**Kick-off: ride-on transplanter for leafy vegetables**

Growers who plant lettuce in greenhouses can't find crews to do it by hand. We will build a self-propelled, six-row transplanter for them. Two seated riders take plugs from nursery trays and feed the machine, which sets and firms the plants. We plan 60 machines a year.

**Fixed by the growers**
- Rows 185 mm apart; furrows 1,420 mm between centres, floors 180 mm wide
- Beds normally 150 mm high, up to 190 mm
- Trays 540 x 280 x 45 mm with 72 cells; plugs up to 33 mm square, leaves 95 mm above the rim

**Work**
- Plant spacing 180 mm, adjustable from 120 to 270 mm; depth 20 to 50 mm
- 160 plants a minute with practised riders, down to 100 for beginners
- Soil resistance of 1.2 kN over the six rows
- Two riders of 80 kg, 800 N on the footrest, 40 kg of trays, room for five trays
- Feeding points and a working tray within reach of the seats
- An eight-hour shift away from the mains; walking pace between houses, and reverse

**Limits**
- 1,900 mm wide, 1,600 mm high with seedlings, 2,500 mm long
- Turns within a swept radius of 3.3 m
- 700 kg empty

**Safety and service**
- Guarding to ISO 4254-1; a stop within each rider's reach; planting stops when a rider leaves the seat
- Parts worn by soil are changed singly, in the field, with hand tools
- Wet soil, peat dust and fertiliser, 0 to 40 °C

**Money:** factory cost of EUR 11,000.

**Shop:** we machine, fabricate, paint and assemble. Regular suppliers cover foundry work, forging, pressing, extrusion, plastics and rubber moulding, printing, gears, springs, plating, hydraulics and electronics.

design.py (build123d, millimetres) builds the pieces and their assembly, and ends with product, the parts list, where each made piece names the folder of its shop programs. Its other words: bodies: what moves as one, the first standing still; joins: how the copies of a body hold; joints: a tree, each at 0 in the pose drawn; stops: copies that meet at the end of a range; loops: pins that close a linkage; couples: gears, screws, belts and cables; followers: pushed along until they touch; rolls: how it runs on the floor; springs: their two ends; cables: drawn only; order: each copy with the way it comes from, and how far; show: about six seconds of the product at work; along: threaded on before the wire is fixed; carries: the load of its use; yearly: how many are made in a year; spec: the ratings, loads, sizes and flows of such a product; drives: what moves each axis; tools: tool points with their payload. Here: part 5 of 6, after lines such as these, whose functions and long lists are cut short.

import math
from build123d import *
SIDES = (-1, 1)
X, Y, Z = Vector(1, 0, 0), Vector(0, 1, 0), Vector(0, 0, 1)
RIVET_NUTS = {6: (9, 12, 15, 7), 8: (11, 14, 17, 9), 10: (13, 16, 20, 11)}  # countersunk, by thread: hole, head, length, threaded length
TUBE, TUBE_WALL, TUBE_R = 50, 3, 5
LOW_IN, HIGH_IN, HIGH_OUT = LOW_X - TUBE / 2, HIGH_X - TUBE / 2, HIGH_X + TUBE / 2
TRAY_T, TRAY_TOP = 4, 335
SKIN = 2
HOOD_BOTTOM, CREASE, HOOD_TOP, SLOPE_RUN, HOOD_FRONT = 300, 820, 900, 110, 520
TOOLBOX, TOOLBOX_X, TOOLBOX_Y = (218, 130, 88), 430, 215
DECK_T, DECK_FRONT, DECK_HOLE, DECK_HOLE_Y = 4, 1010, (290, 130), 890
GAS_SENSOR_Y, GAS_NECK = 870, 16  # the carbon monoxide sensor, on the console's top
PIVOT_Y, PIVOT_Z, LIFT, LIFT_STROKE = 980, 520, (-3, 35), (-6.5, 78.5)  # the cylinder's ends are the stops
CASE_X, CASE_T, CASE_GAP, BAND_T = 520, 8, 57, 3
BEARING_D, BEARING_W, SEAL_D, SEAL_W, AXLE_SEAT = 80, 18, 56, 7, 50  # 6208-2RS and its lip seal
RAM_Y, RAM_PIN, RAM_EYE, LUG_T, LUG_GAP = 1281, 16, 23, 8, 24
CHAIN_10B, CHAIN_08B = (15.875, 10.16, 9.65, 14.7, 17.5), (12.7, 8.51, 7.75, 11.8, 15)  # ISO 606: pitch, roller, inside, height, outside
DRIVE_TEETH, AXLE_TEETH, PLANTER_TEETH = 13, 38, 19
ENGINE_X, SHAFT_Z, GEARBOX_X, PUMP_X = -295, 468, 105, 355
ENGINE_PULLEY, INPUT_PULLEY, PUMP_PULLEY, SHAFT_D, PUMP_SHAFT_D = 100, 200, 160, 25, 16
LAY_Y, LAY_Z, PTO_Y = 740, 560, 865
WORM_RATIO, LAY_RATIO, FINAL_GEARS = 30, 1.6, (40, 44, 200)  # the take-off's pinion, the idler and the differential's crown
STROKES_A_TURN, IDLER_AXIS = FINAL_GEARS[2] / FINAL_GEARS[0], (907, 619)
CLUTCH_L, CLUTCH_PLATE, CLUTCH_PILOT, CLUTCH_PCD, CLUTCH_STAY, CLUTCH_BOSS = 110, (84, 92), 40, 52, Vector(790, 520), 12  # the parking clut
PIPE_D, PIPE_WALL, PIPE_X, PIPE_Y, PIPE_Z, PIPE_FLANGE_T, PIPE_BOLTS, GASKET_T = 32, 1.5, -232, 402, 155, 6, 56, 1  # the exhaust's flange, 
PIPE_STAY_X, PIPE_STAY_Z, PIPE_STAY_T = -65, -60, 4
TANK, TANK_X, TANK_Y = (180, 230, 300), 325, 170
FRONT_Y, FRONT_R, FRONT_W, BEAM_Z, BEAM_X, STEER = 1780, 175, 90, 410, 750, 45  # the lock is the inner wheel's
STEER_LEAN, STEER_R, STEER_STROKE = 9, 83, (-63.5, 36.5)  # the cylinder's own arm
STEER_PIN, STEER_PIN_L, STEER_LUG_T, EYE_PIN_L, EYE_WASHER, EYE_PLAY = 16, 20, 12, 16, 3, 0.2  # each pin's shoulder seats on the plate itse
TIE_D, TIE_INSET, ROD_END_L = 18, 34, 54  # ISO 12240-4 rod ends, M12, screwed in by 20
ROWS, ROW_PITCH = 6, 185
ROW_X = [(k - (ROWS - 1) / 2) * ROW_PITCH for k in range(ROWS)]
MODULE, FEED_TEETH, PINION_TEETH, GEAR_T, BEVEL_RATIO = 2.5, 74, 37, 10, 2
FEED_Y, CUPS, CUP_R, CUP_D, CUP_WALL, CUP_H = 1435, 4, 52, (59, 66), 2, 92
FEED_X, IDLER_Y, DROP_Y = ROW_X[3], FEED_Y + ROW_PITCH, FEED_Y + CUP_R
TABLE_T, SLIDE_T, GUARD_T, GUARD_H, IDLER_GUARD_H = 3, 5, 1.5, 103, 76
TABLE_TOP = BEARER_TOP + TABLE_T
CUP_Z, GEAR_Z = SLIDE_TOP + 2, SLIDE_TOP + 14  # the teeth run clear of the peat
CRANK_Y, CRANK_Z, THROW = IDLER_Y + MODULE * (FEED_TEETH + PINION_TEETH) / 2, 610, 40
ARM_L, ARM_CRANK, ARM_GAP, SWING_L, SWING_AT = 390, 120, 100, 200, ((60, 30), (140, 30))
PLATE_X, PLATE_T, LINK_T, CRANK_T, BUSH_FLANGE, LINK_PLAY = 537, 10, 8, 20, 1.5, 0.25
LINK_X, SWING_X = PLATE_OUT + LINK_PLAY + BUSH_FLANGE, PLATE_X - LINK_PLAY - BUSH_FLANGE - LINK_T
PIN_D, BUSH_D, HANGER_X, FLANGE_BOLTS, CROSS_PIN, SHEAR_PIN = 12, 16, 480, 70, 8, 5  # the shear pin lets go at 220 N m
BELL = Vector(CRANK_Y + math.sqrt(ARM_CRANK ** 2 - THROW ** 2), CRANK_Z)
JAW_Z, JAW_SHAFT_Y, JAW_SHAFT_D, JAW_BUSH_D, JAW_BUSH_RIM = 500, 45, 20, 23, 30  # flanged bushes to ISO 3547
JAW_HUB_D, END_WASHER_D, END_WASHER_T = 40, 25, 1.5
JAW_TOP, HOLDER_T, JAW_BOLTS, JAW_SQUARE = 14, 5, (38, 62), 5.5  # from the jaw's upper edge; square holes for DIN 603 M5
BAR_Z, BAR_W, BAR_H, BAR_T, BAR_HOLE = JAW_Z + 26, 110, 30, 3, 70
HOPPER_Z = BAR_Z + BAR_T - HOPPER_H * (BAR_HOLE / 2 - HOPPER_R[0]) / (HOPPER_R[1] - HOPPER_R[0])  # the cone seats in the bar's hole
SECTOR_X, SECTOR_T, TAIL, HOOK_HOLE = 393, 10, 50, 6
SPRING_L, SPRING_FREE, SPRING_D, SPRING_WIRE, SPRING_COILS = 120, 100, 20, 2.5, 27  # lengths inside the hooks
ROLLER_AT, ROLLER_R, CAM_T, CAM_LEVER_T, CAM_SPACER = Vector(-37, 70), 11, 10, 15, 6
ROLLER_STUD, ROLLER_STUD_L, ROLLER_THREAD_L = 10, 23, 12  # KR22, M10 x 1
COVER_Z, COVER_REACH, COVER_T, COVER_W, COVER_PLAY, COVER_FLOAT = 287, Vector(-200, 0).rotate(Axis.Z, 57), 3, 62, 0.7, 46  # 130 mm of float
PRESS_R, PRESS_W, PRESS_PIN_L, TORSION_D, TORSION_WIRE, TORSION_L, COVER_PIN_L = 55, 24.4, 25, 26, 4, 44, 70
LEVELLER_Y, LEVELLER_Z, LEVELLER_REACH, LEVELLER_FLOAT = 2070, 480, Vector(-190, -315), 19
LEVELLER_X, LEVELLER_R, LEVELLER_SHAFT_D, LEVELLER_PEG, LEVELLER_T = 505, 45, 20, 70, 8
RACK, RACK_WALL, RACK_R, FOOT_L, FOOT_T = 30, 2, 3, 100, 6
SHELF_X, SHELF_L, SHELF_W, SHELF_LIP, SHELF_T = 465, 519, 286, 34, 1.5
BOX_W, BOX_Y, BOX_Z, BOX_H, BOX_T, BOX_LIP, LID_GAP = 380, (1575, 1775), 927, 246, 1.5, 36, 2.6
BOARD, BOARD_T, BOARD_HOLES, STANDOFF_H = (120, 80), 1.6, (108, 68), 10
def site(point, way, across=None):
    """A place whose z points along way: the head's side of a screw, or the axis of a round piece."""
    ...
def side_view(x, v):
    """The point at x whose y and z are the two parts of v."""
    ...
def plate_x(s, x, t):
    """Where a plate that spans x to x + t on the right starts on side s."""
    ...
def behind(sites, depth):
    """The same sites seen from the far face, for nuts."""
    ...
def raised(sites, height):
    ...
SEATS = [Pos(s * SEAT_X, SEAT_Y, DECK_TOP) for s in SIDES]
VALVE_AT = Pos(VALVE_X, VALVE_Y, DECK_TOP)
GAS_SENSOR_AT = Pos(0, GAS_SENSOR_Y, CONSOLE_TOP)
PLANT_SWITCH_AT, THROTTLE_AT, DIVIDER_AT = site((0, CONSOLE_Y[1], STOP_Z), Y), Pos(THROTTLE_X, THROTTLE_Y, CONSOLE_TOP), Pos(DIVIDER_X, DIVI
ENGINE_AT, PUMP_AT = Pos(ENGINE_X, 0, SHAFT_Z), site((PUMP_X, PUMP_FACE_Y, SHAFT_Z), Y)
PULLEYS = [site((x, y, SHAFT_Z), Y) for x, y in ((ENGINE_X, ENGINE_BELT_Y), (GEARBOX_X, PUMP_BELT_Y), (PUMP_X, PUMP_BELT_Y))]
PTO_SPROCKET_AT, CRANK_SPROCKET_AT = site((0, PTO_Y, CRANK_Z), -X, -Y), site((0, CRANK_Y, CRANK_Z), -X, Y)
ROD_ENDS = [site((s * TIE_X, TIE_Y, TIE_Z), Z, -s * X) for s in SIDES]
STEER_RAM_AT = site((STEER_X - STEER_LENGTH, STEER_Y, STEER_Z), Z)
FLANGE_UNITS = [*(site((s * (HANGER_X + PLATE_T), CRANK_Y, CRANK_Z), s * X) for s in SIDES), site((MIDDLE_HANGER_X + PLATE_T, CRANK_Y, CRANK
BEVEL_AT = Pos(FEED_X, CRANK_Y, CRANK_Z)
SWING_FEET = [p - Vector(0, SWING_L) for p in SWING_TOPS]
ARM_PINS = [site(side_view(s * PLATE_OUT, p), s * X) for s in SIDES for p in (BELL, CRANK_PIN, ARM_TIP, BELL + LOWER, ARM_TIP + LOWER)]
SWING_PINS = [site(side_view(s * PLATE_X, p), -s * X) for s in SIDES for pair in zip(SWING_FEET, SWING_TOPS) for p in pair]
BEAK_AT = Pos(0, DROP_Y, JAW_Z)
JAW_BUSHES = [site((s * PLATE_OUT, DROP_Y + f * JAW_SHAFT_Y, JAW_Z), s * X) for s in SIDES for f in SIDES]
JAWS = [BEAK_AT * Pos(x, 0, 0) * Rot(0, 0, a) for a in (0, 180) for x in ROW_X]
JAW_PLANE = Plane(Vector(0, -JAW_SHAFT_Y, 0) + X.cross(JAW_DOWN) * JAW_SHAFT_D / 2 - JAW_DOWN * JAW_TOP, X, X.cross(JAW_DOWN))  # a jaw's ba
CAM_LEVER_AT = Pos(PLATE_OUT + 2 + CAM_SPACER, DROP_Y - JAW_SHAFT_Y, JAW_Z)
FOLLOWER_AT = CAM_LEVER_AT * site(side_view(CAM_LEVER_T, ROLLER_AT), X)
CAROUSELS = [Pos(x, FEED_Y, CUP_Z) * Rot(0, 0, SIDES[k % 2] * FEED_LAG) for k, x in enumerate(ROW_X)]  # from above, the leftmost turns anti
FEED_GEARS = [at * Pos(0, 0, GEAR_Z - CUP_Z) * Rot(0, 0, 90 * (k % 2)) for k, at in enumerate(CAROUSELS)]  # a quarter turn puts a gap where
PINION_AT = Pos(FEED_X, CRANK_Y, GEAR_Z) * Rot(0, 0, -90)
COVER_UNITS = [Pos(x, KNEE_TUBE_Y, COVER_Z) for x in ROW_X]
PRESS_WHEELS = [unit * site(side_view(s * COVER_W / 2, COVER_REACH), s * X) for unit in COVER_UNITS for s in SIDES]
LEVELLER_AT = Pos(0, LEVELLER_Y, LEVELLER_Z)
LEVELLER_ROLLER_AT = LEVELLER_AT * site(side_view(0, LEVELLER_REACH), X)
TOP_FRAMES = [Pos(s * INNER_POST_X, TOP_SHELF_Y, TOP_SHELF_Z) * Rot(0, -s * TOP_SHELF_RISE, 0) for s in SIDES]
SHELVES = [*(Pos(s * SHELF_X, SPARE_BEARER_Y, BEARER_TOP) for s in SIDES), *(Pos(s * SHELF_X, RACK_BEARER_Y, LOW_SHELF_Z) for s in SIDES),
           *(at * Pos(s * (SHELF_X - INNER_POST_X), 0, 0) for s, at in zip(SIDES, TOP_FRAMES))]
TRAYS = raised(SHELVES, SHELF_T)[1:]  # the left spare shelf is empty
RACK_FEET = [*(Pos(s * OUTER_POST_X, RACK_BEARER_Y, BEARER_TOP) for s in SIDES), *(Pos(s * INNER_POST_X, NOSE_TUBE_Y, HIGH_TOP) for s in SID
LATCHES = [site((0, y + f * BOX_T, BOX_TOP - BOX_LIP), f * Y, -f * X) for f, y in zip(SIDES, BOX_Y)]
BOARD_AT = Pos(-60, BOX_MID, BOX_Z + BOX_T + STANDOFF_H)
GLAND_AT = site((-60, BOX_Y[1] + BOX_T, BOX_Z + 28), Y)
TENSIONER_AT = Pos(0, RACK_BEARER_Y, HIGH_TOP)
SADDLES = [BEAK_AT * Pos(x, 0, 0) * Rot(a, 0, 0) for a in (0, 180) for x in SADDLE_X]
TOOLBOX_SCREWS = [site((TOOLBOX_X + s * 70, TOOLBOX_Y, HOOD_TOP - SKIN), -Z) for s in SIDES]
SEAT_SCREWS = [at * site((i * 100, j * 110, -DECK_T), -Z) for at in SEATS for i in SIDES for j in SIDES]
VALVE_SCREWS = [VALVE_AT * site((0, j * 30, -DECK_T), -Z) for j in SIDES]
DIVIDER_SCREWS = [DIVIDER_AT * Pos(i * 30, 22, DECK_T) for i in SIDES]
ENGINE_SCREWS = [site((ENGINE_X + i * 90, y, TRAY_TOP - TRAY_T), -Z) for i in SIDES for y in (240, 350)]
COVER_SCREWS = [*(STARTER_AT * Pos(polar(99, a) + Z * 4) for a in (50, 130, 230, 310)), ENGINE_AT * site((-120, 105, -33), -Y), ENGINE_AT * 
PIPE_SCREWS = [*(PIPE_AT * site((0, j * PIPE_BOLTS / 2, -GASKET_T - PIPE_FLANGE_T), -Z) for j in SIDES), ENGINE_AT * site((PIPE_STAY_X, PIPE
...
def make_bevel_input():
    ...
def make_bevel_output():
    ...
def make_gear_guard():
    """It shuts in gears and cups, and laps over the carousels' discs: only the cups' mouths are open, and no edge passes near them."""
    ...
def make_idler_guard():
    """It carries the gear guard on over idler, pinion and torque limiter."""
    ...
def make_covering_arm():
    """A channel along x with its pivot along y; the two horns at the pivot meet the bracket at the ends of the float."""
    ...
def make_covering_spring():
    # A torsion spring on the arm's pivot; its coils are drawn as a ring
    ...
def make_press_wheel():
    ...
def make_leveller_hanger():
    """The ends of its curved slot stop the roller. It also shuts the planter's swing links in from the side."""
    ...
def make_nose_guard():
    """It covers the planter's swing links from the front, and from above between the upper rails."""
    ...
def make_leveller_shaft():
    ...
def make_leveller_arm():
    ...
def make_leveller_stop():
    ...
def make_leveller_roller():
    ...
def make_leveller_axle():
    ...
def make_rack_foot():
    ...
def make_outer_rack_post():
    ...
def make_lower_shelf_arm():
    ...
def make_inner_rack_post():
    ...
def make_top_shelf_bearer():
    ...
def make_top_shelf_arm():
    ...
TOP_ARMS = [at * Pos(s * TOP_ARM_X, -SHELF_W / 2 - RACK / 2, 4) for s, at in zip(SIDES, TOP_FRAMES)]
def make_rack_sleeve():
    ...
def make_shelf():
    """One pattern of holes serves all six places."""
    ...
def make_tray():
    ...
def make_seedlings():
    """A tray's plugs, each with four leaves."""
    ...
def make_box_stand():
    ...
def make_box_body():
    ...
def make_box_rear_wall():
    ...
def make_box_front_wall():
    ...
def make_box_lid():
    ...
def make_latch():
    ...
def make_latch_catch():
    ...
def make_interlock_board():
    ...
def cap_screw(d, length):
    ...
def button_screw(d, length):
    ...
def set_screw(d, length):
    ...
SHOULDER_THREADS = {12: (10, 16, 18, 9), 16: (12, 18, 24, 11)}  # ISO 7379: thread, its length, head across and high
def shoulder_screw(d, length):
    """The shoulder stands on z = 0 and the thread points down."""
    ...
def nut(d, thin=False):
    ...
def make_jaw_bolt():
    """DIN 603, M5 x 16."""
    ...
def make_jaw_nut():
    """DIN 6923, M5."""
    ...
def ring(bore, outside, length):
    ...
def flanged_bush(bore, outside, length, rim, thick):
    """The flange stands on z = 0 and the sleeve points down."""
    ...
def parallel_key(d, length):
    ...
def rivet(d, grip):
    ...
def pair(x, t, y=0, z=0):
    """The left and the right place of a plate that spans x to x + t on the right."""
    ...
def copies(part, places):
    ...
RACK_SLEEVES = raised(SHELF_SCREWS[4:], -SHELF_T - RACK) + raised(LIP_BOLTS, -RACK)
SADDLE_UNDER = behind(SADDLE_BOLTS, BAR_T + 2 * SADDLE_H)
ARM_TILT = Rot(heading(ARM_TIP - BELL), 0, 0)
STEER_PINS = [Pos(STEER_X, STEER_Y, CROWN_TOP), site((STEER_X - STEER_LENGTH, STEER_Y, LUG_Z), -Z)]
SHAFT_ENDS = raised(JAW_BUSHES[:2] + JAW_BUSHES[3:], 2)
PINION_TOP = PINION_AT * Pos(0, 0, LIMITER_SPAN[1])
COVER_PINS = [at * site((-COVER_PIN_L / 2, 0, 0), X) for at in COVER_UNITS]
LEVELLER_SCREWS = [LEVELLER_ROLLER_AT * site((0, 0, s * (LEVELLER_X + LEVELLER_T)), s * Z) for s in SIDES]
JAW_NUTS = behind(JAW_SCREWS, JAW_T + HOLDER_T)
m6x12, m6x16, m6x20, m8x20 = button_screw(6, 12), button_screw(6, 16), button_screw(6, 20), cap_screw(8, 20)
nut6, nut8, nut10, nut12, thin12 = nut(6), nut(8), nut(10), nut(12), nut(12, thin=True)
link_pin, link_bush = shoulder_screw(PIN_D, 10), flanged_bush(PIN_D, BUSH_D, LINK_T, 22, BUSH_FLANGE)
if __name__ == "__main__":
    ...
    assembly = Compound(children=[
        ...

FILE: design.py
        CLUTCH_STUD_AT * set_screw(10, 30),  # Clutch stay stud-1
        CLUTCH_STAY_SCREW * cap_screw(10, 25),  # Clutch stay screw-1
        *copies(cap_screw(6, 20), CLUTCH_SCREWS),  # Clutch screw
        PTO_SPROCKET_AT * make_take_off_sprocket(),  # Take-off sprocket-1
        CRANK_SPROCKET_AT * make_crank_sprocket(),  # Crank sprocket-1
        PTO_SPROCKET_AT * Rot(0, 0, 180) * make_chain(CHAIN_08B, PLANTER_TEETH, PLANTER_TEETH, CRANK_Y - PTO_Y),  # Planter chain-1
        TENSIONER_AT * make_tensioner(),  # Chain tensioner-1
        *copies(m6x20, TENSIONER_SCREWS),  # Tensioner screw
        *copies(ring(5, CROSS_PIN, 50), [site((x, CRANK_Y - 25, CRANK_Z), Y) for x in CRANKSHAFT_PINS[::3]]),  # Crank pin
        Pos(CRANKSHAFT_PINS[1], CRANK_Y, CRANK_Z - 20) * ring(3, SHEAR_PIN, 40),  # Shear pin-1
        Pos(CRANKSHAFT_PINS[2], CRANK_Y, CRANK_Z - 20) * ring(5, CROSS_PIN, 40),  # Bevel pin-1
        *copies(make_lift_arm(), [at * ARM_TILT for at in pair(LINK_X, LINK_T, BELL.X, BELL.Y)]),  # Lift arm
        *copies(make_level_link(), [at * ARM_TILT for at in pair(LINK_X, LINK_T, BELL.X, BELL.Y - ARM_GAP)]),  # Level link
        *copies(make_swing_link(), [Pos(side_view(plate_x(s, SWING_X, LINK_T), p)) * Rot(90, 0, 0) for s in SIDES for p in SWING_FEET]),  # Swing link
        *copies(make_bell_plate(), pair(PLATE_X, PLATE_T, BELL.X, BELL.Y)),  # Bell plate
        *copies(link_bush, behind(ARM_PINS, -LINK_PLAY - BUSH_FLANGE)),  # Arm bush
        *copies(link_bush, behind(SWING_PINS, -LINK_PLAY - BUSH_FLANGE)),  # Swing bush
        *copies(link_pin, ARM_PINS),  # Arm pin
        *copies(link_pin, SWING_PINS),  # Swing pin
        *copies(make_end_plate(), pair(PLATE_X, PLATE_T, DROP_Y, JAW_Z)),  # End plate
        Pos(0, DROP_Y, BAR_Z) * make_beak_bar(),  # Beak bar-1
        *copies(make_hopper(), [Pos(x, DROP_Y, HOPPER_Z) for x in ROW_X]),  # Hopper
        *copies(cap_screw(8, 25), BAR_BOLTS),  # Bar bolt
        *copies(nut8, behind(BAR_BOLTS, PLATE_T + BAR_T)),  # Bar nut
        *copies(flanged_bush(JAW_SHAFT_D + 0.04, JAW_BUSH_D, PLATE_T, JAW_BUSH_RIM, BUSH_FLANGE), JAW_BUSHES),  # Jaw bush
        BEAK_AT * Pos(0, -JAW_SHAFT_Y, 0) * make_rear_jaw_shaft(),  # Rear jaw shaft-1
        BEAK_AT * Pos(0, JAW_SHAFT_Y, 0) * make_front_jaw_shaft(),  # Front jaw shaft-1
        *copies(make_jaw_saddle(), SADDLES),  # Jaw saddle
        *copies(cap_screw(6, 65), SADDLE_BOLTS),  # Saddle bolt
        *copies(ring(6.4, 12, 1.6), SADDLE_UNDER),  # Saddle washer
        *copies(nut6, raised(SADDLE_UNDER, 1.6)),  # Saddle nut
        *copies(make_jaw_holder(), [at * Location(JAW_PLANE) * Pos(0, 0, -HOLDER_T) for at in JAWS]),  # Jaw holder
        *copies(make_jaw(), JAWS),  # Jaw
        *copies(make_jaw_bolt(), JAW_SCREWS),  # Jaw bolt
        *copies(make_jaw_nut(), JAW_NUTS),  # Jaw nut
        BEAK_AT * Pos(SECTOR_X, -JAW_SHAFT_Y, 0) * make_rear_sector(),  # Rear sector-1
        BEAK_AT * Pos(SECTOR_X + SECTOR_T, JAW_SHAFT_Y, 0) * Rot(0, 0, 180) * make_front_sector(),  # Front sector-1
        BEAK_AT * site((SECTOR_X + SECTOR_T / 2, -SPRING_L / 2, -TAIL), Y) * make_jaw_spring(),  # Jaw spring-1
        *copies(ring(6.4, END_WASHER_D, END_WASHER_T), [*SHAFT_ENDS, PINION_TOP]),  # End washer
        *copies(m6x12, raised([*SHAFT_ENDS, PINION_TOP], END_WASHER_T)),  # End screw
        *copies(ring(21, 37, CAM_SPACER / 2), [JAW_BUSHES[2] * Pos(0, 0, 2 + z) for z in (0, CAM_SPACER / 2)]),  # Cam lever washer
        CAM_LEVER_AT * make_cam_lever(),  # Cam lever-1
        CAM_LEVER_AT * CAM_PIN_AT * Pos(0, 0, -JAW_HUB_D) * ring(5, CROSS_PIN, JAW_HUB_D),  # Cam lever pin-1
        FOLLOWER_AT * make_cam_follower(),  # Cam follower-1
        *copies(nut(ROLLER_STUD, thin=True), behind([FOLLOWER_AT], CAM_LEVER_T)),  # Follower nut
        Pos(HIGH_IN - CAM_T, 0, 0) * make_jaw_cam(),  # Jaw cam-1
        *copies(cap_screw(6, 25), CAM_SCREWS),  # Cam screw
        STAY_SCREW * m8x20,  # Stay screw-1

        Location() * make_feed_table(),  # Feed table-1
        *copies(make_drop_tube(), DROPS),  # Drop tube
        Pos(0, FEED_Y, TABLE_TOP) * make_slide_sheet(),  # Slide sheet-1
        *copies(make_carousel(), CAROUSELS),  # Carousel
        *copies(make_carousel_gear(), FEED_GEARS),  # Carousel gear
        Pos(FEED_X, IDLER_Y, GEAR_Z) * make_idler_gear(),  # Idler gear-1
        *copies(make_idler_bush(), raised(FEED_STUDS, SLIDE_T)),  # Idler bush
        PINION_AT * make_feed_pinion(),  # Feed pinion-1
        PINION_AT * make_torque_limiter(),  # Torque limiter-1
        *copies(m6x20, LIMITER_SCREWS),  # Limiter screw
        key_site(PINION_AT, PINION_D, LIMITER_KEY_Z) * parallel_key(PINION_D, KEY_L),  # Limiter key-1
        *copies(shoulder_screw(PIN_D, STUD_L), FEED_STUDS),  # Feed stud
        *copies(nut10, behind(FEED_STUDS, TABLE_T)),  # Feed stud nut
        BEVEL_AT * make_bevel_case(),  # Bevel case-1
        BEVEL_AT * make_bevel_input(),  # Bevel input-1
        BEVEL_AT * make_bevel_output(),  # Bevel output-1
        Pos(0, FEED_Y, TABLE_TOP) * make_gear_guard(),  # Gear guard-1
        Pos(FEED_X, FEED_Y, TABLE_TOP) * make_idler_guard(),  # Idler guard-1
        *copies(m6x20, TABLE_SCREWS),  # Table screw
        *copies(m6x12, BEVEL_SCREWS),  # Bevel screw
        *copies(m6x16, GUARD_SCREWS),  # Guard screw

        *copies(make_covering_arm(), [at * Location(Plane((0, 0, 0), side_view(0, COVER_REACH), side_view(0, COVER_REACH).cross(X))) for at in COVER_UNITS]),  # Covering arm
        *copies(make_covering_spring(), COVER_UNITS),  # Covering spring
        *copies(shoulder_screw(PIN_D, COVER_PIN_L), COVER_PINS),  # Covering pin
        *copies(nut10, behind(COVER_PINS, 0)),  # Covering nut
        *copies(make_press_wheel(), PRESS_WHEELS),  # Covering wheel
        *copies(shoulder_screw(PIN_D, PRESS_PIN_L), PRESS_WHEELS),  # Covering wheel pin
        *copies(nut10, behind(PRESS_WHEELS, COVER_T)),  # Covering wheel nut
        *copies(make_leveller_hanger(), pair(HIGH_OUT, LEVELLER_T, LEVELLER_Y, LEVELLER_Z)),  # Leveller hanger
        LEVELLER_AT * make_leveller_shaft(),  # Leveller shaft-1
        *copies(make_leveller_arm(), pair(LEVELLER_X, LEVELLER_T, LEVELLER_Y, LEVELLER_Z)),  # Leveller arm
        *copies(make_leveller_stop(), pair(HIGH_OUT - 1 - LEVELLER_T, LEVELLER_T, LEVELLER_Y, LEVELLER_Z)),  # Leveller stop
        LEVELLER_ROLLER_AT * make_leveller_roller(),  # Leveller roller-1

        LEVELLER_ROLLER_AT * make_leveller_axle(),  # Leveller axle-1
        *copies(cap_screw(10, 25), LEVELLER_SCREWS),  # Leveller axle screw
        *copies(cap_screw(8, 10), LEVELLER_PEGS),  # Leveller peg
        *copies(cap_screw(8, 70), LEVELLER_BOLTS),  # Leveller bolt
        *copies(nut8, behind(LEVELLER_BOLTS, LEVELLER_T + TUBE)),  # Leveller nut
        Location() * make_nose_guard(),  # Nose guard-1
        *copies(m6x16, NOSE_GUARD_SCREWS),  # Nose guard screw

        *copies(make_rack_foot(), RACK_FEET),  # Rack foot
        *copies(make_outer_rack_post(), RACK_FEET[:2]),  # Outer rack post
        *copies(make_lower_shelf_arm(), raised(SHELVES[2:4], -RACK / 2)),  # Lower shelf arm
        *copies(make_inner_rack_post(), [RACK_FEET[2] * Rot(0, 0, 180), RACK_FEET[3]]),  # Inner rack post
        *copies(make_top_shelf_bearer(), raised(TOP_FRAMES, -RACK / 2)),  # Top shelf bearer
        *copies(make_top_shelf_arm(), [TOP_ARMS[0] * Rot(0, 0, 180), TOP_ARMS[1]]),  # Top shelf arm
        *copies(make_rack_sleeve(), RACK_SLEEVES),  # Rack sleeve
        *copies(make_shelf(), SHELVES),  # Shelf
        *copies(make_tray(), TRAYS),  # Tray
        *copies(make_seedlings(), TRAYS),  # Seedlings
        *copies(cap_screw(8, 25), RACK_BOLTS[:4]),  # Rack screw
        *copies(cap_screw(8, 70), RACK_BOLTS[4:]),  # Rack bolt
        *copies(nut8, behind(RACK_BOLTS[4:], FOOT_T + TUBE)),  # Rack nut
        *copies(m6x16, SHELF_SCREWS[:4]),  # Spare shelf screw
        *copies(button_screw(6, 40), SHELF_SCREWS[4:] + LIP_BOLTS),  # Shelf bolt
        *copies(nut6, behind(SHELF_SCREWS[4:] + LIP_BOLTS, RACK + SHELF_T)),  # Shelf nut
        Location() * make_box_stand(),  # Box stand-1
        Location() * make_box_body(),  # Box body-1
        Pos(0, BOX_Y[0] - BOX_T, BOX_Z) * make_box_rear_wall(),  # Box rear wall-1
        Pos(0, BOX_Y[1], BOX_Z) * make_box_front_wall(),  # Box front wall-1
        Location() * make_box_lid(),  # Box lid-1
        *copies(make_latch(), LATCHES),  # Latch
        *copies(make_latch_catch(), LATCHES),  # Latch catch
        *copies(rivet(4, 4), LATCH_RIVETS + CATCH_RIVETS),  # Latch rivet
        *copies(m6x20, STAND_SCREWS),  # Stand screw
        *copies(m6x16, BOX_SCREWS),  # Box screw
        GLAND_AT * make_cable_gland(),  # Cable gland-1
        *copies(ring(20, 27, 5), behind([GLAND_AT], BOX_T) + behind([GAS_SENSOR_AT], SKIN)),  # Gland nut
        BOARD_AT * make_interlock_board(),  # Interlock board-1
        *copies(ring(3, 4.2, STANDOFF_H + BOX_T), raised(BOARD_SCREWS, -BOARD_T - STANDOFF_H - BOX_T)),  # Standoff
        *copies(button_screw(3, 6), BOARD_SCREWS),  # Board screw
    ])


# The product

def n(name, *numbers):
    return [f"{name}-{k}" for k in numbers or (1,)]


def all_of(name, count):
    return n(name, *range(1, count + 1))


def sided(k, **per_side):
    """The copies on side k (0 left, 1 right) of pieces that have so many a side; _ stands for a space."""
    return [c for name, count in per_side.items() for c in n(name.replace("_", " "), *range(k * count + 1, (k + 1) * count + 1))]


def ones(*names):
    return [f"{name}-1" for name in names]


def made(material, finish, *names):
    return {name: {"folder": name.lower().replace(" ", "_"), "material": material, "finish": finish} for name in names}


def standard(code, *names):
    return {name: {"bought": code, "finish": "zinc steel"} for name in names}


def bought(what, material, finish, grams, **more):
    return {"bought": what, "material": material, "finish": finish, "grams": grams, **more}


def thread(a, b, d, male=False, pitch=None):
    return {"male": male, "d": d, "pitch": pitch or {5: 0.8, 6: 1, 8: 1.25, 10: 1.5, 12: 1.75}[d], "from": tuple(Vector(a)), "to": tuple(Vector(b))}


def tapped(sites, origin, d, start, end):
    return [thread(*[(origin.inverse() * at * Pos(0, 0, -z)).position for z in (start, end)], d) for at in sites]


def shoulder(d, length, *names, patch=False):
    m, threaded = SHOULDER_THREADS[d][:2]
    grams = round(0.0062 * (d * d * length + m * m * threaded) + d * d / 11)
    return {name: bought(f"shoulder screw ISO 7379, {d} x {length}, M{m}, 12.9" + ", with locking patch" * patch, "steel", "blackened steel", grams, threads=[thread((0, 0, 0), (0, 0, -threaded), m, True)]) for name in names}


def set_screwed(what, material, grams, bore, z):
    return bought(what, material, "blackened steel", grams, threads=[thread((0, bore / 2 + 10.5, z), (0, bore / 2, z), 6)])


def hinge(name, on, at, axis, moves=None, **more):
    return {"name": name, "type": "hinge", "on": on, "moves": moves or name, "at": tuple(at.position if isinstance(at, Location) else Vector(at)), "axis": tuple(axis), **more}


def loop(first, second, at, axis=X):
    return {"between": [first, second], "at": tuple(at.position), "axis": tuple(axis)}


def couple(follows, drive, follower, driver, **more):
    return {"follows": follows, "drive": drive, "between": [follower, driver], **more}


def put(names, way, travel=60):
    way = way.z_axis.direction if isinstance(way, Location) else Vector(way)
    return {"put": names, "from": tuple(way), "travel": travel}


def via(names, *moves):
    return {"put": names, "path": [tuple(Vector(m)) for m in moves]}


def wound(name):
    # A chain is led round its sprockets and closed with its link; a belt is slipped over its pulleys whole
    return {"put": [name], "in_place": "threaded"}


def drive_in(name, sites, travel=30, first=1):
    """Steps that bring each screw, nut or pin in along its own axis."""
    ways = {}
    for k, at in enumerate(sites, first):
        ways.setdefault(tuple(round(v, 6) + 0 for v in at.z_axis.direction), []).append(f"{name}-{k}")
    return [put(names, way, travel) for way, names in ways.items()]


def rivet_nuts(holder):
    """The rivet nuts in that copy, as (piece, number of the first, sites)."""
    before = list(RIVETED.values())[:list(RIVETED).index(holder)]
    return [(f"Rivet nut M{d}", 1 + sum(len(nuts.get(d, [])) for nuts in before), sites) for d, sites in RIVETED[holder].items()]


def set_nuts(*holders):
    return [step for holder in holders for name, first, sites in rivet_nuts(holder) for step in drive_in(name, sites, 25, first)]


def cable(d, finish, first, last, *points, ends=("frame", "frame")):
    """A cable or hose through points; first and last are its directions at the two ends, which may lie on other bodies."""
    points = [Vector(p) for p in points]
    ways = [first, *((b - a).normalized() + (c - b).normalized() for a, b, c in zip(points, points[1:], points[2:])), last]
    on = [ends[0], *["frame"] * (len(points) - 2), ends[1]]
    return {"d": d, "finish": finish, "through": [[body, tuple(p), tuple(Vector(way).normalized())] for body, p, way in zip(on, points, ways)]}


def group(name, *steps):
    return {"group": name, "steps": list(steps)}


RED, BLACK, ZINC = "#e0231c paint", "#101012 paint", "zinc steel"
S235, S355, DC01 = "mild steel S235", "structural steel S355", "steel DC01"
ENGINE = "petrol engine (four-stroke motor) 391 cc, 9.6 kW, electric start 12 V, charging coil 10 A, shaft 25 mm"
TRANSAXLE = "transaxle gearbox with main clutch, worm 30:1, planting, transfer and reverse gears, differential, brake and ground-speed take-off"
BEVEL, PUMP = "bevel gearbox 2:1, hollow input 25 mm, 40 N m", "gear pump 4 cc, 160 bar, SAE AA flange"
VALVE = "two-spool hand valve G1/4 with relief 120 bar, lock valves, flow restrictors and spring-centred levers"
LIFT_RAM, STEER_RAM = "double-acting oil cylinder, bore 32, rod 20, stroke 85", "double-acting oil cylinder, bore 25, rod 16, stroke 100, eyes 16"
PADDY, FRONT = "paddy wheel 840 x 120, solid lugged rubber on a spoked rim, hexagon bore 32", "air-tyred wheel 3.50-7, 350 x 90, with ball bearings, bore 20, 180 kg"
UCF, ROLLER, LATCH = "four-bolt flanged ball bearing, size 205, bore 25", "conveyor roller 90 x 1000 with sealed bearings", "toggle latch with catch, 80 wide"
CLUTCH, BEARING = "wrap-spring clutch-brake, one stop a turn, 280 N m, bore 25, solenoid 12 V 1 A", "ball bearing 6208-2RS, 40 x 80 x 18"
NECK = [thread((0, 0, 0), (0, 0, -SKIN - 12), 22, True, 1.5)]
HANDS = ("left", "right")
ENGINE_PARTS = ones("Engine block", "Engine shaft", "Engine shroud", "Engine recoil starter", "Engine starter cap", "Engine air cleaner", "Engine fuel tank", "Engine silencer")
TRANSAXLE_PARTS = ones("Transaxle case", "Transaxle lid", "Transaxle worm", "Transaxle lay shaft", "Transaxle take-off", "Transaxle idler", "Transaxle output")
JAW_SET = {"Jaw_holder": ROWS, "Jaw": ROWS, "Jaw_bolt": 2 * ROWS, "Jaw_nut": 2 * ROWS}

pieces = {
    **made(S235, RED, "Lower rail", "Upper rail left", "Upper rail right", "Gearbox cross tube", "Lower cross tube", "Post", "Seat cross tube", "Knee cross tube", "Nose cross tube",
           "Rack bearer", "Spare bearer", "Bolt sleeve", "Rear angle", "Corner post left", "Corner post right", "Engine tray", "Floor tray", "Battery cleat", "Pedestal", "Pedestal cap", "Ram lug", "Front beam",
           "Kingpin housing", "Crank hanger", "Swing bracket", "Steering lug", "Steering stop", "Cam stay", "Covering bracket", "Deck", "Cable anchor", "Footboard", "Pump bracket", "Case inner plate", "Case outer plate",
           "Case band", "Dowel boss", "Fender stay", "Clutch quadrant", "Gear quadrant", "Feed table", "Drop tube", "Covering arm", "Rack foot", "Outer rack post", "Lower shelf arm", "Inner rack post", "Top shelf bearer", "Top shelf arm", "Rack sleeve", "Box stand"),
    **made(DC01, RED, "Rear panel", "Side panel left", "Side panel right", "Hood lid", "Fender left", "Fender right", "Fender cheek", "Fender skirt", "Console", "Console side", "Chain guard", "Gear guard", "Idler guard", "Shelf",
           "Toe plate", "Side guard left", "Side guard right", "Front guard", "Nose guard"),
    **made(DC01, BLACK, "Box body", "Box rear wall", "Box front wall", "Box lid"),
    **made(S235, BLACK, "Leveller hanger", "Leveller shaft", "Leveller arm", "Leveller stop", "Battery strap", "Exhaust flange", "Exhaust pipe", "Exhaust stay"),
    **made(S355, BLACK, "Fork crown", "Fork leg", "Kingpin"),
    **made(S355, ZINC, "Pivot hub", "Bearing housing", "Tie rod", "Crank", "Lift arm", "Level link", "Swing link", "Bell plate", "End plate", "Rear jaw shaft", "Front jaw shaft",
           "Jaw holder", "Rear sector", "Front sector", "Cam lever", "Feed pinion"),
    **made(S235, ZINC, "Lever plate", "Lever guide", "Lever stalk", "Beak bar", "Horn sleeve", "Clutch stay"),
    **made(DC01, ZINC, "Hopper"),
    **made("steel C45", "blackened steel", "Axle", "Crankshaft"),
    **made("wear steel 450 HB", ZINC, "Jaw cam"),
    **made("stainless steel 304", "stainless steel", "Switch plate", "Handle", "Jaw", "Jaw spring", "Lever spring"),
    **made("PP", "white plastic", "Slide sheet", "Carousel"),
    **made("acetal (POM)", "white plastic", "Carousel gear", "Idler gear", "Jaw saddle"),
    **made("phosphor bronze", "bronze", "Idler bush"),
    **made("FR4", "green", "Interlock board"),
    "Engine block": bought(ENGINE, "aluminium", "aluminium", 27800, threads=tapped(ENGINE_SCREWS, ENGINE_AT, 10, TRAY_T, 26) + tapped(PIPE_SCREWS[2:], ENGINE_AT, 8, PIPE_STAY_T, 24)),
    "Engine shaft": bought(ENGINE, "steel", "steel", 720),
    "Engine shroud": bought(ENGINE, "steel", "#a8202c paint", 1400, threads=tapped(COVER_SCREWS[:4], ENGINE_AT, 6, 4, 16) + tapped(COVER_SCREWS[4:5], ENGINE_AT, 6, 0, 16)),
    "Engine recoil starter": bought(ENGINE, "steel", BLACK, 900),
    "Engine starter cap": bought(ENGINE, "aluminium", "aluminium", 20),
    "Engine air cleaner": bought(ENGINE, "PP", "black plastic", 1100),
    "Engine fuel tank": bought(ENGINE, "steel", BLACK, 2100, threads=tapped(COVER_SCREWS[5:], ENGINE_AT, 6, 0, 16)),
    "Engine silencer": bought(ENGINE, "steel", BLACK, 2000, threads=tapped(PIPE_SCREWS[:2], ENGINE_AT, 8, GASKET_T + PIPE_FLANGE_T, 21)),
    "Exhaust gasket": bought("two-bolt exhaust gasket, bore 29, steel-faced graphite", "steel", "grey steel", 5),
    "Transaxle case": bought(TRANSAXLE, "cast iron", "dark grey paint", 30000, threads=[thread(*[(s * (CASE_X + CASE_T + x), PIVOT_Y, PIVOT_Z) for x in (0.3, 12.3)], 55, True, 2) for s in SIDES]
                             + [thread(*[side_view(GEARBOX_FROM + x, CLUTCH_STAY) for x in (-CLUTCH_BOSS, 6)], 10)]),
    "Transaxle lid": bought(TRANSAXLE, "steel", "dark grey paint", 2000),
    **{f"Transaxle {name}": bought(TRANSAXLE, "steel", "steel", grams) for name, grams in (("worm", 2300), ("lay shaft", 4000), ("take-off", 3500), ("idler", 450), ("output", 11000))},
    "Parking clutch": bought(CLUTCH, "steel", "blackened steel", 3500, threads=[thread((0, 23, CLUTCH_L - 8), (0, SHAFT_D / 2, CLUTCH_L - 8), 6), *tapped(CLUTCH_SCREWS, PTO_SPROCKET_AT, 6, 2 * SPROCKET_HALF, 24)]),
    "Parking pawl": bought(CLUTCH, "steel", ZINC, 1500),
    "Torque limiter": bought("synchronous ball-detent torque limiter, set to 6 N m, bore 16, keyed", "steel", "blackened steel", 750, threads=tapped(LIMITER_SCREWS, PINION_AT, 6, GEAR_T, 24)),
    "Bevel case": bought(BEVEL, "aluminium", "aluminium", 1400, threads=tapped(BEVEL_SCREWS, BEVEL_AT, 6, TABLE_T, 17)),
    "Bevel input": bought(BEVEL, "steel", "steel", 700),
    "Bevel output": bought(BEVEL, "steel", "steel", 1100, threads=tapped([PINION_TOP], BEVEL_AT, 6, 0, 14)),
    "Pump": bought(PUMP, "aluminium", "aluminium", 1650),
    "Pump shaft": bought(PUMP, "steel", "steel", 135),
    "Oil tank": bought("hydraulic oil tank 12 l with strainer and breather", "steel", BLACK, 5500, threads=tapped(TANK_SCREWS, Pos(TANK_X, TANK_Y, TRAY_TOP), 8, TRAY_T, 19)),
    "Control valve": bought(VALVE, "cast iron", BLACK, 4500, threads=tapped(VALVE_SCREWS, VALVE_AT, 8, DECK_T, 20)),
    **{name: bought(VALVE, "steel", ZINC, 220) for name in ("Lift lever", "Steering lever")},
    "Flow divider": bought("flow divider and combiner 50:50 with a double lock valve for each cylinder, G1/4, 6 l/min, 210 bar", "aluminium", "aluminium", 1800, threads=tapped(DIVIDER_SCREWS, DIVIDER_AT, 8, DECK_T, 20)),
    "Valve knob": bought("push-on lever knob 42 x 50", "rubber", "black rubber", 45),
    "Lever grip": bought("push-on lever grip 42 x 76", "rubber", "black rubber", 70),
    "Friction disc": bought("friction lining washer 10 x 44 x 4", "phenolic laminate", "brown plastic", 5),
    "Lift cylinder": bought(LIFT_RAM, "steel", BLACK, 1300),
    "Lift rod": bought(LIFT_RAM, "steel, hard chromed", "chrome", 720),
    "Steering cylinder": bought(STEER_RAM, "steel", BLACK, 950),
    "Steering rod": bought(STEER_RAM, "steel, hard chromed", "chrome", 480),
    "Battery": bought("lead-acid starter battery 12 V 35 Ah, 300 A", "PP", "black plastic", 10500),
    "Fuse clamp": bought("insulated battery post clamp with a 15 A blade fuse in its tap", "brass", "red plastic", 90),
    "Key switch": bought("ignition key switch 22 mm, off (earths the magneto), run, start, 12 V 15 A", "zinc", "chrome", 90, threads=NECK),
    "Choke knob": bought("pull knob with choke cable, 22 mm", "steel", "black plastic", 120, threads=NECK),
    "Throttle knob": bought("turn-to-lock hand throttle with its cable, 22 mm", "steel", "black plastic", 180, threads=NECK),
    "Planting switch": bought("selector switch for a 22 mm hole, 1 NO, 12 V 3 A", "PA6", "black plastic", 50, threads=NECK),
    "Stop button": bought("latching mushroom stop switch for a 22 mm hole, 1 NO and 1 NC, 12 V 3 A", "PA6", "red plastic", 60, threads=NECK),
    "Cable gland": bought("cable gland M20 for cable of 6 to 12 mm", "PA6", "black plastic", 12, threads=[thread((0, 0, 0), (0, 0, -10), 20, True, 1.5)]),
    "Gland nut": bought("gland nut M20 x 1.5", "PA6", "black plastic", 2, threads=[thread((0, 0, 0), (0, 0, 5), 20, False, 1.5)]),
    "Gas sensor": bought("carbon monoxide sensor with splash cap and relay, set to 20 ppm, 12 V 0.1 A, M20 neck", "PA6", "yellow plastic", 200, threads=[thread((0, 0, 0), (0, 0, -GAS_NECK), 20, True, 1.5)]),
    "Grommet": bought("open grommet, bore 26, groove 32 x 3", "rubber EPDM", "black rubber", 5, flexible=True),
    "Edge trim": bought("edge trim for 4 mm sheet, 0.8 m", "rubber EPDM", "black rubber", 40, flexible=True),
    "Panel nut": bought("panel nut M22 x 1.5", "brass", "chrome", 10, threads=[thread((0, 0, 0), (0, 0, 5), 22, False, 1.5)]),
    "Toolbox": bought("plastic toolbox 220 x 130 x 90, with two M6 inserts for mounting", "PP", "#1f2c3a plastic", 380, threads=tapped(TOOLBOX_SCREWS, Pos(TOOLBOX_X, TOOLBOX_Y, HOOD_TOP), 6, SKIN, 15)),
    "Seat": bought("low-back tractor seat, vinyl on a steel pan, with presence contacts 1 NO and 1 NC", "steel", "#16161a plastic", 5200, threads=tapped(SEAT_SCREWS[:4], SEATS[0], 8, DECK_T, 20)),
    "Latch": bought(LATCH, "steel", BLACK, 60),
    "Latch catch": bought(LATCH, "steel", BLACK, 15),
    "Engine pulley": set_screwed("V-belt pulley A, 100 mm, bore 25, keyed", "cast iron", 1150, SHAFT_D, -19),
    "Input pulley": set_screwed("V-belt pulley 2 x A, 200 mm, bore 25, keyed", "cast iron", 4100, SHAFT_D, -19),
    "Pump pulley": set_screwed("V-belt pulley A, 160 mm, bore 16, keyed", "cast iron", 1900, PUMP_SHAFT_D, -19),
    "Engine belt": bought("cogged V-belt AX, 13 x 8, pitch length 1280", "rubber", "black rubber", 140),
    "Pump belt": bought("V-belt A, 13 x 8, pitch length 1070", "rubber", "black rubber", 120),
    "Drive sprocket": set_screwed("sprocket 10B-1, 13 teeth, splined ISO 14, 6 x 21 x 25", "steel C45", 330, SHAFT_D, 14),
    "Axle sprocket": set_screwed("sprocket 10B-1, 38 teeth, bore 50, two keyways", "steel C45", 2800, AXLE_SEAT, 14),
    "Take-off sprocket": bought("plate sprocket 08B-1, 19 teeth, bore 40, six holes on PCD 52", "steel C45", "blackened steel", 180),
    "Crank sprocket": bought("sprocket 08B-1, 19 teeth, bore 25, cross hole 5", "steel C45", "blackened steel", 420),
    "Drive chain": bought("roller chain 10B-1, 66 links", "steel", "grey steel", 980),
    "Planter chain": bought("roller chain 08B-1, 160 links", "steel", "grey steel", 1420),
    "Chain tensioner": bought("spring tensioner for 08B chain, polyethylene shoe, 40 mm of travel", "HDPE", "black plastic", 160),
    "Chain adjuster": bought("screw tensioner M10 for 10B chain, with a swivelling polyethylene shoe", "steel", ZINC, 50, threads=[thread((0, 0, -10), (0, 0, ADJUSTER_OUT), 10, True)]),
    "Weld nut": bought("weld nut DIN 929, M10", "steel", RED, 10, threads=[thread((0, 0, 0), (0, 0, WELD_NUT_H), 10)]),
    "Grease nipple": bought("grease nipple DIN 71412 A, M6", "steel", ZINC, 3, threads=[thread((0, 0, 0), (0, 0, -5.5), 6, True)]),
    "Shaft key": bought("parallel key DIN 6885 A 8 x 7 x 25", "steel C45", "steel", 10),
    "Clutch key": bought("parallel key DIN 6885 A 8 x 7 x 63", "steel C45", "steel", 27),
    **{name: bought("parallel key DIN 6885 A 5 x 5 x 25", "steel C45", "steel", 5) for name in ("Pump key", "Limiter key")},
    "Axle key": bought("parallel key DIN 6885 A 14 x 9 x 56", "steel C45", "steel", 52),
    "Pivot bush": bought("self-lubricating bronze bush 60 x 66 x 25, bore E7 before pressing", "bronze", "bronze", 125),
    "Pivot nut": bought("self-locking ring nut M55 x 2", "steel", "steel", 160, threads=[thread((0, 0, 0), (0, 0, 11), 55, False, 2)]),
    "Axle bearing outer ring": bought(BEARING, "bearing steel", "steel", 215),
    "Axle bearing inner ring": bought(BEARING, "bearing steel", "steel", 155),
    "Axle shim": bought("shim DIN 988, 40 x 50 x 0.5", "steel", "steel", 2.8),
    "Axle seal": bought("double-lip shaft seal 40 x 56 x 7", "rubber NBR", "black rubber", 14),
    "Rear wheel": bought(PADDY, "steel", "#3a3633 paint", 10500),
    "Rear tyre": bought(PADDY, "rubber", "black rubber", 11500),
    "Front rim": bought(FRONT, "steel", "grey paint", 1700),
    "Front tyre": bought(FRONT, "rubber", "black rubber", 1900),
    "Front bearings": bought(FRONT, "bearing steel", "steel", 300),
    "Kingpin bush": bought("self-lubricating flanged bronze bush 30 x 34 x 26", "bronze", "bronze", 50),
    "Kingpin washer": bought("large washer ISO 7093, 13 x 37 x 3", "steel", ZINC, 22),
    "End washer": bought("penny washer 6.4 x 25 x 1.5", "steel", ZINC, 5),
    "Rod end": bought("rod end ISO 12240-4, bore 12, male M12, 54 long", "steel", ZINC, 85, threads=[thread((21, 0, 0), (ROD_END_L, 0, 0), 12, True)]),
    "Flange unit housing": bought(UCF, "cast iron", "green paint", 745),
    "Flange unit inner ring": bought(UCF, "bearing steel", "steel", 100, threads=tapped(GRUB_SCREWS[:2], FLANGE_UNITS[0], 6, 0.7, 5)),
    "Crank pin": bought("spring pin ISO 8752, 8 x 50", "spring steel", "blackened steel", 12),
    "Bevel pin": bought("spring pin ISO 8752, 8 x 40", "spring steel", "blackened steel", 10),
    "Shear pin": bought("spring pin ISO 8752, 5 x 40", "spring steel", "blackened steel", 4),
    "Cam lever pin": bought("spring pin ISO 8752, 8 x 40", "spring steel", "blackened steel", 10),
    **{name: bought("self-lubricating flanged bronze bush 12 x 16 x 9.5", "bronze", "bronze", 10) for name in ("Arm bush", "Swing bush")},
    "Jaw bush": bought("self-lubricating flanged bronze bush 20 x 23 x 11.5", "bronze", "bronze", 15),
    "Cam follower": bought("needle cam follower KR22, stud M10 x 1", "bearing steel", "steel", 45, threads=[thread((0, 0, ROLLER_THREAD_L - ROLLER_STUD_L), (0, 0, -ROLLER_STUD_L), ROLLER_STUD, True, 1)]),
    "Jaw bolt": bought("cup square bolt DIN 603, M5 x 16, A2", "stainless steel", "stainless steel", 4, threads=[thread((0, 0, -4.5), (0, 0, -16), 5, True)]),
    "Jaw nut": bought("serrated flange nut DIN 6923, M5, A2", "stainless steel", "stainless steel", 2, threads=[thread((0, 0, 0), (0, 0, 5), 5)]),
    "Covering wheel": bought("conical press wheel 110 x 24, bore 12", "PA6", "black plastic", 120),
    "Covering spring": bought("torsion spring, wire 4, 26 across, 10 coils, preloaded 46 degrees to 3 N m", "spring steel", ZINC, 76),
    "Leveller roller": bought(ROLLER, "steel", ZINC, 4600),
    "Leveller axle": bought(ROLLER, "steel", "steel", 2500, threads=[thread((0, 0, s * LEVELLER_X), (0, 0, s * (LEVELLER_X - 22)), 10) for s in SIDES]),
    "Tray": bought("nursery tray 540 x 280, 72 cells", "PS", "black plastic", 160, prop=True),
    "Seedlings": bought("lettuce plugs, 72", "peat", "#86c232 plastic", 2500, prop=True),
    **{f"Rivet nut M{d}": bought(f"countersunk rivet nut M{d}, grip {grip}", "steel", ZINC, grams, threads=[thread((0, 0, RIVET_NUTS[d][3] - RIVET_NUTS[d][2]), (0, 0, -RIVET_NUTS[d][2]), d)])
       for d, grip, grams in ((6, "1.5 to 4", 4), (8, "3.5 to 6", 6), (10, "3.5 to 6", 8))},
    **shoulder(PIN_D, 10, "Arm pin", "Swing pin", patch=True), **shoulder(PIN_D, EYE_PIN_L, "Eye pin", patch=True), **shoulder(STEER_PIN, STEER_PIN_L, "Steering pin", patch=True),
    **shoulder(PIN_D, STUD_L, "Feed stud"), **shoulder(PIN_D, PRESS_PIN_L, "Covering wheel pin"),
    **shoulder(PIN_D, COVER_PIN_L, "Covering pin"), **shoulder(RAM_PIN, 65, "Horn pin"), **shoulder(RAM_PIN, 40, "Ram pin"), **standard("ISO2338 6x28", "Lock pin"), **standard("ISO2338 10x20", "Case dowel"),
    **standard("ISO7380 M3x6", "Board screw"), **standard("ISO7380 M4x10", "Switch plate screw"), **standard("ISO7380 M6x12", "Handle screw", "Toolbox screw", "End screw", "Bevel screw", "Engine cover screw"),
    **standard("ISO7380 M6x16", "Console screw", "Chain guard screw", "Strap screw", "Guard screw", "Spare shelf screw", "Box screw", "Side guard screw", "Front guard screw", "Nose guard screw"),
    **standard("ISO7380 M6x20", "Fender screw", "Deck screw", "Footboard screw", "Table screw", "Stand screw", "Tensioner screw", "Limiter screw"), **standard("ISO7380 M8x16", "Divider screw"),
    **standard("ISO7380 M6x40", "Shelf bolt"), **standard("ISO7380 M8x20", "Panel screw", "Side screw", "Fender stay bolt"), **standard("ISO7380 M10x25", "Strip screw", "Lever bolt"),
    **standard("ISO4026 M6x10", "Set screw"), **standard("ISO4026 M6x5", "Grub screw"), **standard("ISO4762 M6x20", "Clutch screw"), **standard("ISO4762 M6x25", "Cam screw"), **standard("ISO4762 M6x65", "Saddle bolt"),
    **standard("ISO4762 M8x10", "Leveller peg"), **standard("ISO4762 M8x16", "Seat screw", "Tank screw"), **standard("ISO4762 M8x20", "Hub screw", "Housing screw", "Stay screw", "Exhaust screw"),
    **standard("ISO4762 M8x25", "Bar bolt", "Pump bracket screw", "Rack screw"), **standard("ISO4762 M8x30", "Pump screw"), **standard("ISO4762 M8x70", "Leveller bolt", "Rack bolt"),
    **standard("ISO4762 M8x75", "Case screw", "Nose bolt"), **standard("ISO4762 M10x16", "Stalk screw"), **standard("ISO4762 M10x25", "Engine screw", "Flange unit screw", "Leveller axle screw", "Clutch stay screw"),
    **standard("ISO4026 M10x30", "Clutch stay stud"), **standard("ISO4762 M12x20", "Kingpin screw"), **standard("ISO4762 M12x25", "Pad screw"), **standard("ISO4762 M12x70", "Wheel bolt"), **standard("ISO4762 M20x160", "Front axle bolt"),
    **standard("ISO10511 M4", "Switch plate nut"), **standard("ISO7040 M6", "Shelf nut", "Saddle nut"), **standard("ISO7040 M8", "Bar nut", "Leveller nut", "Rack nut", "Nose nut", "Fender stay nut"),
    **standard("ISO7040 M10", "Lever nut", "Covering nut", "Feed stud nut", "Covering wheel nut"), **standard("ISO7040 M12", "Wheel nut", "Ram nut"), **standard("ISO7040 M20", "Front axle nut"),
    **standard("ISO4035 M10", "Adjuster nut"), **standard("ISO4035 M10x1", "Follower nut"), **standard("ISO4035 M12", "Rod end nut", "Horn nut"), **standard("ISO7089 M6", "Saddle washer"), **standard("ISO7089 M20", "Cam lever washer"), **standard("ISO7089 M16", "Eye washer"),
    **standard("ISO7089 M8", "Panel washer", "Pump bracket washer"), **standard("ISO7089 M10", "Strip washer", "Engine washer", "Stalk washer"), **standard("DIN137 M10", "Lever wave washer"),
    **standard("RIVET 4x4", "Latch rivet"), **standard("STANDOFF M3x11.5", "Standoff"),
}

bodies = {
    "frame": [],
    "lid": [*ones("Hood lid", "Toolbox"), *all_of("Handle", 2), *all_of("Handle screw", 4), *all_of("Toolbox screw", 2)],
    "engine": ones("Engine shaft", "Engine pulley", "Shaft key", "Set screw"),
    "worm": [*ones("Transaxle worm", "Input pulley"), "Shaft key-2", "Set screw-2"],
    "pump": [*ones("Pump shaft", "Pump pulley", "Pump key"), "Set screw-3"],
    "lay shaft": ones("Transaxle lay shaft"),
    "take-off": [*ones("Transaxle take-off", "Parking clutch", "Clutch key", "Take-off sprocket"), *all_of("Clutch screw", 6), "Set screw-6"],
    "final idler": ones("Transaxle idler"),
    "output": ["Transaxle output-1", *all_of("Drive sprocket", 2), *n("Set screw", 4, 5)],
    "crank": [*ones("Crankshaft", "Crank sprocket", "Bevel input", "Shear pin", "Bevel pin"), *all_of("Crank", 2), *all_of("Crank pin", 2), *all_of("Flange unit inner ring", 3), *all_of("Grub screw", 6), *n("Arm pin", 2, 7)],
    "beak bar": ["Beak bar-1", *all_of("End plate", 2), *all_of("Hopper", ROWS), *all_of("Bar bolt", 4), *all_of("Bar nut", 4), *all_of("Jaw bush", 4), *n("Arm pin", 3, 5, 8, 10),
                 *sided(0, Jaw_saddle=6, Saddle_bolt=6, Saddle_washer=6, Saddle_nut=6)],
    "rear jaws": [*ones("Rear jaw shaft", "Rear sector", "Cam lever", "Cam lever pin", "Cam follower", "Follower nut", "End washer", "End screw"), *all_of("Cam lever washer", 2), *sided(0, **JAW_SET)],
    "front jaws": [*ones("Front jaw shaft", "Front sector"), *n("End washer", 2, 3), *n("End screw", 2, 3), *sided(1, **JAW_SET)],
    "feed pinion": [*ones("Bevel output", "Limiter key", "Torque limiter", "Feed pinion"), *all_of("Limiter screw", 4), "End washer-4", "End screw-4"],
    "feed idler": ["Idler gear-1", f"Idler bush-{ROWS + 1}"],
    "tie rod": ["Tie rod-1", *all_of("Rod end", 2), *all_of("Rod end nut", 2)],
    "steering cylinder": ones("Steering cylinder"),
    "steering rod": ones("Steering rod"),
    "leveller arms": [*ones("Leveller shaft", "Leveller axle"), *all_of("Leveller arm", 2), *all_of("Leveller stop", 2), *all_of("Leveller peg", 2), *all_of("Leveller axle screw", 2)],
    "leveller roller": ones("Leveller roller"),
}
joins = [[a, b, "weld"] for a, others in {  # MIG
    "Rear angle-1": [*all_of("Lower rail", 2), *ones("Corner post left", "Corner post right", "Engine tray", "Floor tray")],
    "Rear angle-2": ones("Corner post left", "Corner post right"),
    "Gearbox cross tube-1": [*all_of("Lower rail", 2), *ones("Engine tray", "Floor tray"), *n("Bolt sleeve", 9, 10)],
    "Lower cross tube-1": [*all_of("Lower rail", 2), *all_of("Pedestal", 2)],
    "Lower cross tube-2": [*all_of("Lower rail", 2), *n("Covering bracket", 2, 3, 4, 5)],
    "Toe plate-1": [*n("Post", 3, 4), "Knee cross tube-1", "Lower cross tube-2"],
    "Lower cross tube-3": all_of("Lower rail", 2),
    "Post-4": n("Cam stay"),
    "Lower rail-1": [*n("Post", 1, 3), "Covering bracket-1"],
    "Lower rail-2": [*n("Post", 2, 4), "Covering bracket-6"],
    "Floor tray-1": all_of("Battery cleat", 2),
    "Seat cross tube-1": n("Post", 1, 2),
    "Knee cross tube-1": [*n("Post", 3, 4), *all_of("Ram lug", 4)],
    **{f"Upper rail {hand}-1": ones(f"Corner post {hand}", "Seat cross tube", "Knee cross tube", "Nose cross tube", "Rack bearer", "Spare bearer") + sided(k, Bolt_sleeve=2) for k, hand in enumerate(HANDS)},
    "Nose cross tube-1": sided(1, Bolt_sleeve=4),
    **{hanger: ones("Nose cross tube", "Rack bearer", "Front beam") for hanger in all_of("Crank hanger", 3)},
    "Front beam-1": [*all_of("Kingpin housing", 2), *all_of("Swing bracket", 2), *all_of("Steering stop", 2), "Steering lug-1"],
    "Beak bar-1": all_of("Hopper", ROWS),
    "Rear jaw shaft-1": [*sided(0, Jaw_holder=ROWS), "Rear sector-1"],
    "Front jaw shaft-1": [*sided(1, Jaw_holder=ROWS), "Front sector-1"],
    "Feed table-1": all_of("Drop tube", ROWS),
    "Leveller shaft-1": [*all_of("Leveller arm", 2), *all_of("Leveller stop", 2)],
    "Box body-1": ones("Box rear wall", "Box front wall"),
    "Console-1": all_of("Console side", 2),
    "Console side-1": n("Clutch quadrant"),
    "Console side-2": n("Gear quadrant"),
    "Exhaust pipe-1": ones("Exhaust flange", "Exhaust stay"),
    "Gear guard-1": n("Idler guard"),
    **{tube: sided(k, Rack_sleeve=2) for k, tube in enumerate(sided(0, Lower_shelf_arm=2, Top_shelf_bearer=2, Top_shelf_arm=2))},
}.items() for b in others]
joins += [[f"Idler bush-{ROWS + 1}", "Idler gear-1", "press"], ["Cam lever pin-1", "Cam lever-1", "press"], ["Cam lever pin-1", "Rear jaw shaft-1", "press"]]
joins += [[standoff, "Box body-1", "press"] for standoff in all_of("Standoff", 4)] + [["Fuse clamp-1", "Battery-1", "clamp"]]
joins += [[f"{name}-{first + k}", holder, "crimp"] for holder in RIVETED for name, first, sites in rivet_nuts(holder) for k in range(len(sites))]
joints = [
    hinge("crank", "frame", BEVEL_AT, -X),
    hinge("take-off", "frame", PTO_SPROCKET_AT, -X),
    hinge("output", "frame", (0, PIVOT_Y, PIVOT_Z), -X),
    hinge("final idler", "frame", (GEARBOX_X, *IDLER_AXIS), X),
    hinge("lay shaft", "frame", (GEARBOX_X, LAY_Y, LAY_Z), X),
    hinge("worm", "frame", PULLEYS[1], Y),
    hinge("engine", "frame", PULLEYS[0], Y),
    hinge("pump", "frame", PULLEYS[2], Y),
    hinge("feed pinion", "frame", PINION_TOP, Z),
    hinge("feed idler", "frame", FEED_STUDS[-1], Z),
    hinge("leveller arms", "frame", LEVELLER_AT, -X, range=[0, LEVELLER_FLOAT], holds_by="load"),
    hinge("leveller roller", "leveller arms", LEVELLER_ROLLER_AT, -X),
    hinge("steering cylinder", "frame", STEER_RAM_AT, Z),
    {"name": "steering rod", "type": "slide", "on": "steering cylinder", "moves": "steering rod", "at": tuple(STEER_RAM_AT.position), "axis": tuple(X), "range": list(STEER_STROKE)},
    {"name": "lid", "type": "slide", "on": "frame", "moves": "lid", "at": [0, HOOD_FRONT / 2, HOOD_TOP], "axis": tuple(Z), "range": [0, 60], "loose": True},
]
loops = [loop("tie rod", "left fork", ROD_ENDS[0], Z), loop("steering rod", "right fork", STEER_PINS[0], Z), loop("left arm", "beak bar", ARM_PINS[2])]

couples = [
    couple("take-off", "crank", "Take-off sprocket-1", "Crank sprocket-1", belt="Planter chain-1"),
    # In the planting gear; in transfer and reverse the take-off stands still. The differential, which lets the wheels differ in a turn, is drawn locked
    couple("final idler", "take-off", "Transaxle idler-1", "Transaxle take-off-1", ratio=FINAL_GEARS[0] / FINAL_GEARS[1], unit=True),
    couple("output", "final idler", "Transaxle output-1", "Transaxle idler-1", ratio=FINAL_GEARS[1] / FINAL_GEARS[2], unit=True),
    couple("lay shaft", "take-off", "Transaxle lay shaft-1", "Transaxle take-off-1", ratio=LAY_RATIO, unit=True),
    couple("worm", "lay shaft", "Transaxle worm-1", "Transaxle lay shaft-1", ratio=WORM_RATIO, unit=True),
    couple("engine", "worm", "Engine pulley-1", "Input pulley-1", belt="Engine belt-1"),
    couple("pump", "worm", "Pump pulley-1", "Input pulley-1", belt="Pump belt-1"),
    couple("feed pinion", "crank", "Bevel output-1", "Bevel input-1", ratio=-1 / BEVEL_RATIO, unit=True),
    couple("feed idler", "feed pinion", "Idler gear-1", "Feed pinion-1", ratio=-PINION_TEETH / FEED_TEETH),
    couple("carousel 4", "feed idler", "Carousel gear-4", "Idler gear-1", ratio=-1),
    *[couple(f"carousel {a}", f"carousel {b}", f"Carousel gear-{a}", f"Carousel gear-{b}", ratio=-1) for a, b in ((3, 4), (2, 3), (1, 2), (5, 4), (6, 5))],
    couple("front jaws", "rear jaws", "Front sector-1", "Rear sector-1", ratio=-1),
]
stops = [{"joint": "leveller arms", "at": a, "between": ["Leveller peg-2", "Leveller hanger-2"]} for a in (0, LEVELLER_FLOAT)]
stops += [{"joint": "steering", "at": a, "between": n("Fork crown", k) + n("Steering stop", k)} for k, a in ((1, outer_lock()), (2, -STEER))]
springs = [{"copy": "Jaw spring-1", **{end: [body, (SECTOR_X + SECTOR_T / 2, DROP_Y + f * SPRING_L / 2, JAW_Z - TAIL)] for end, body, f in (("from", "rear jaws", -1), ("to", "front jaws", 1))}}]
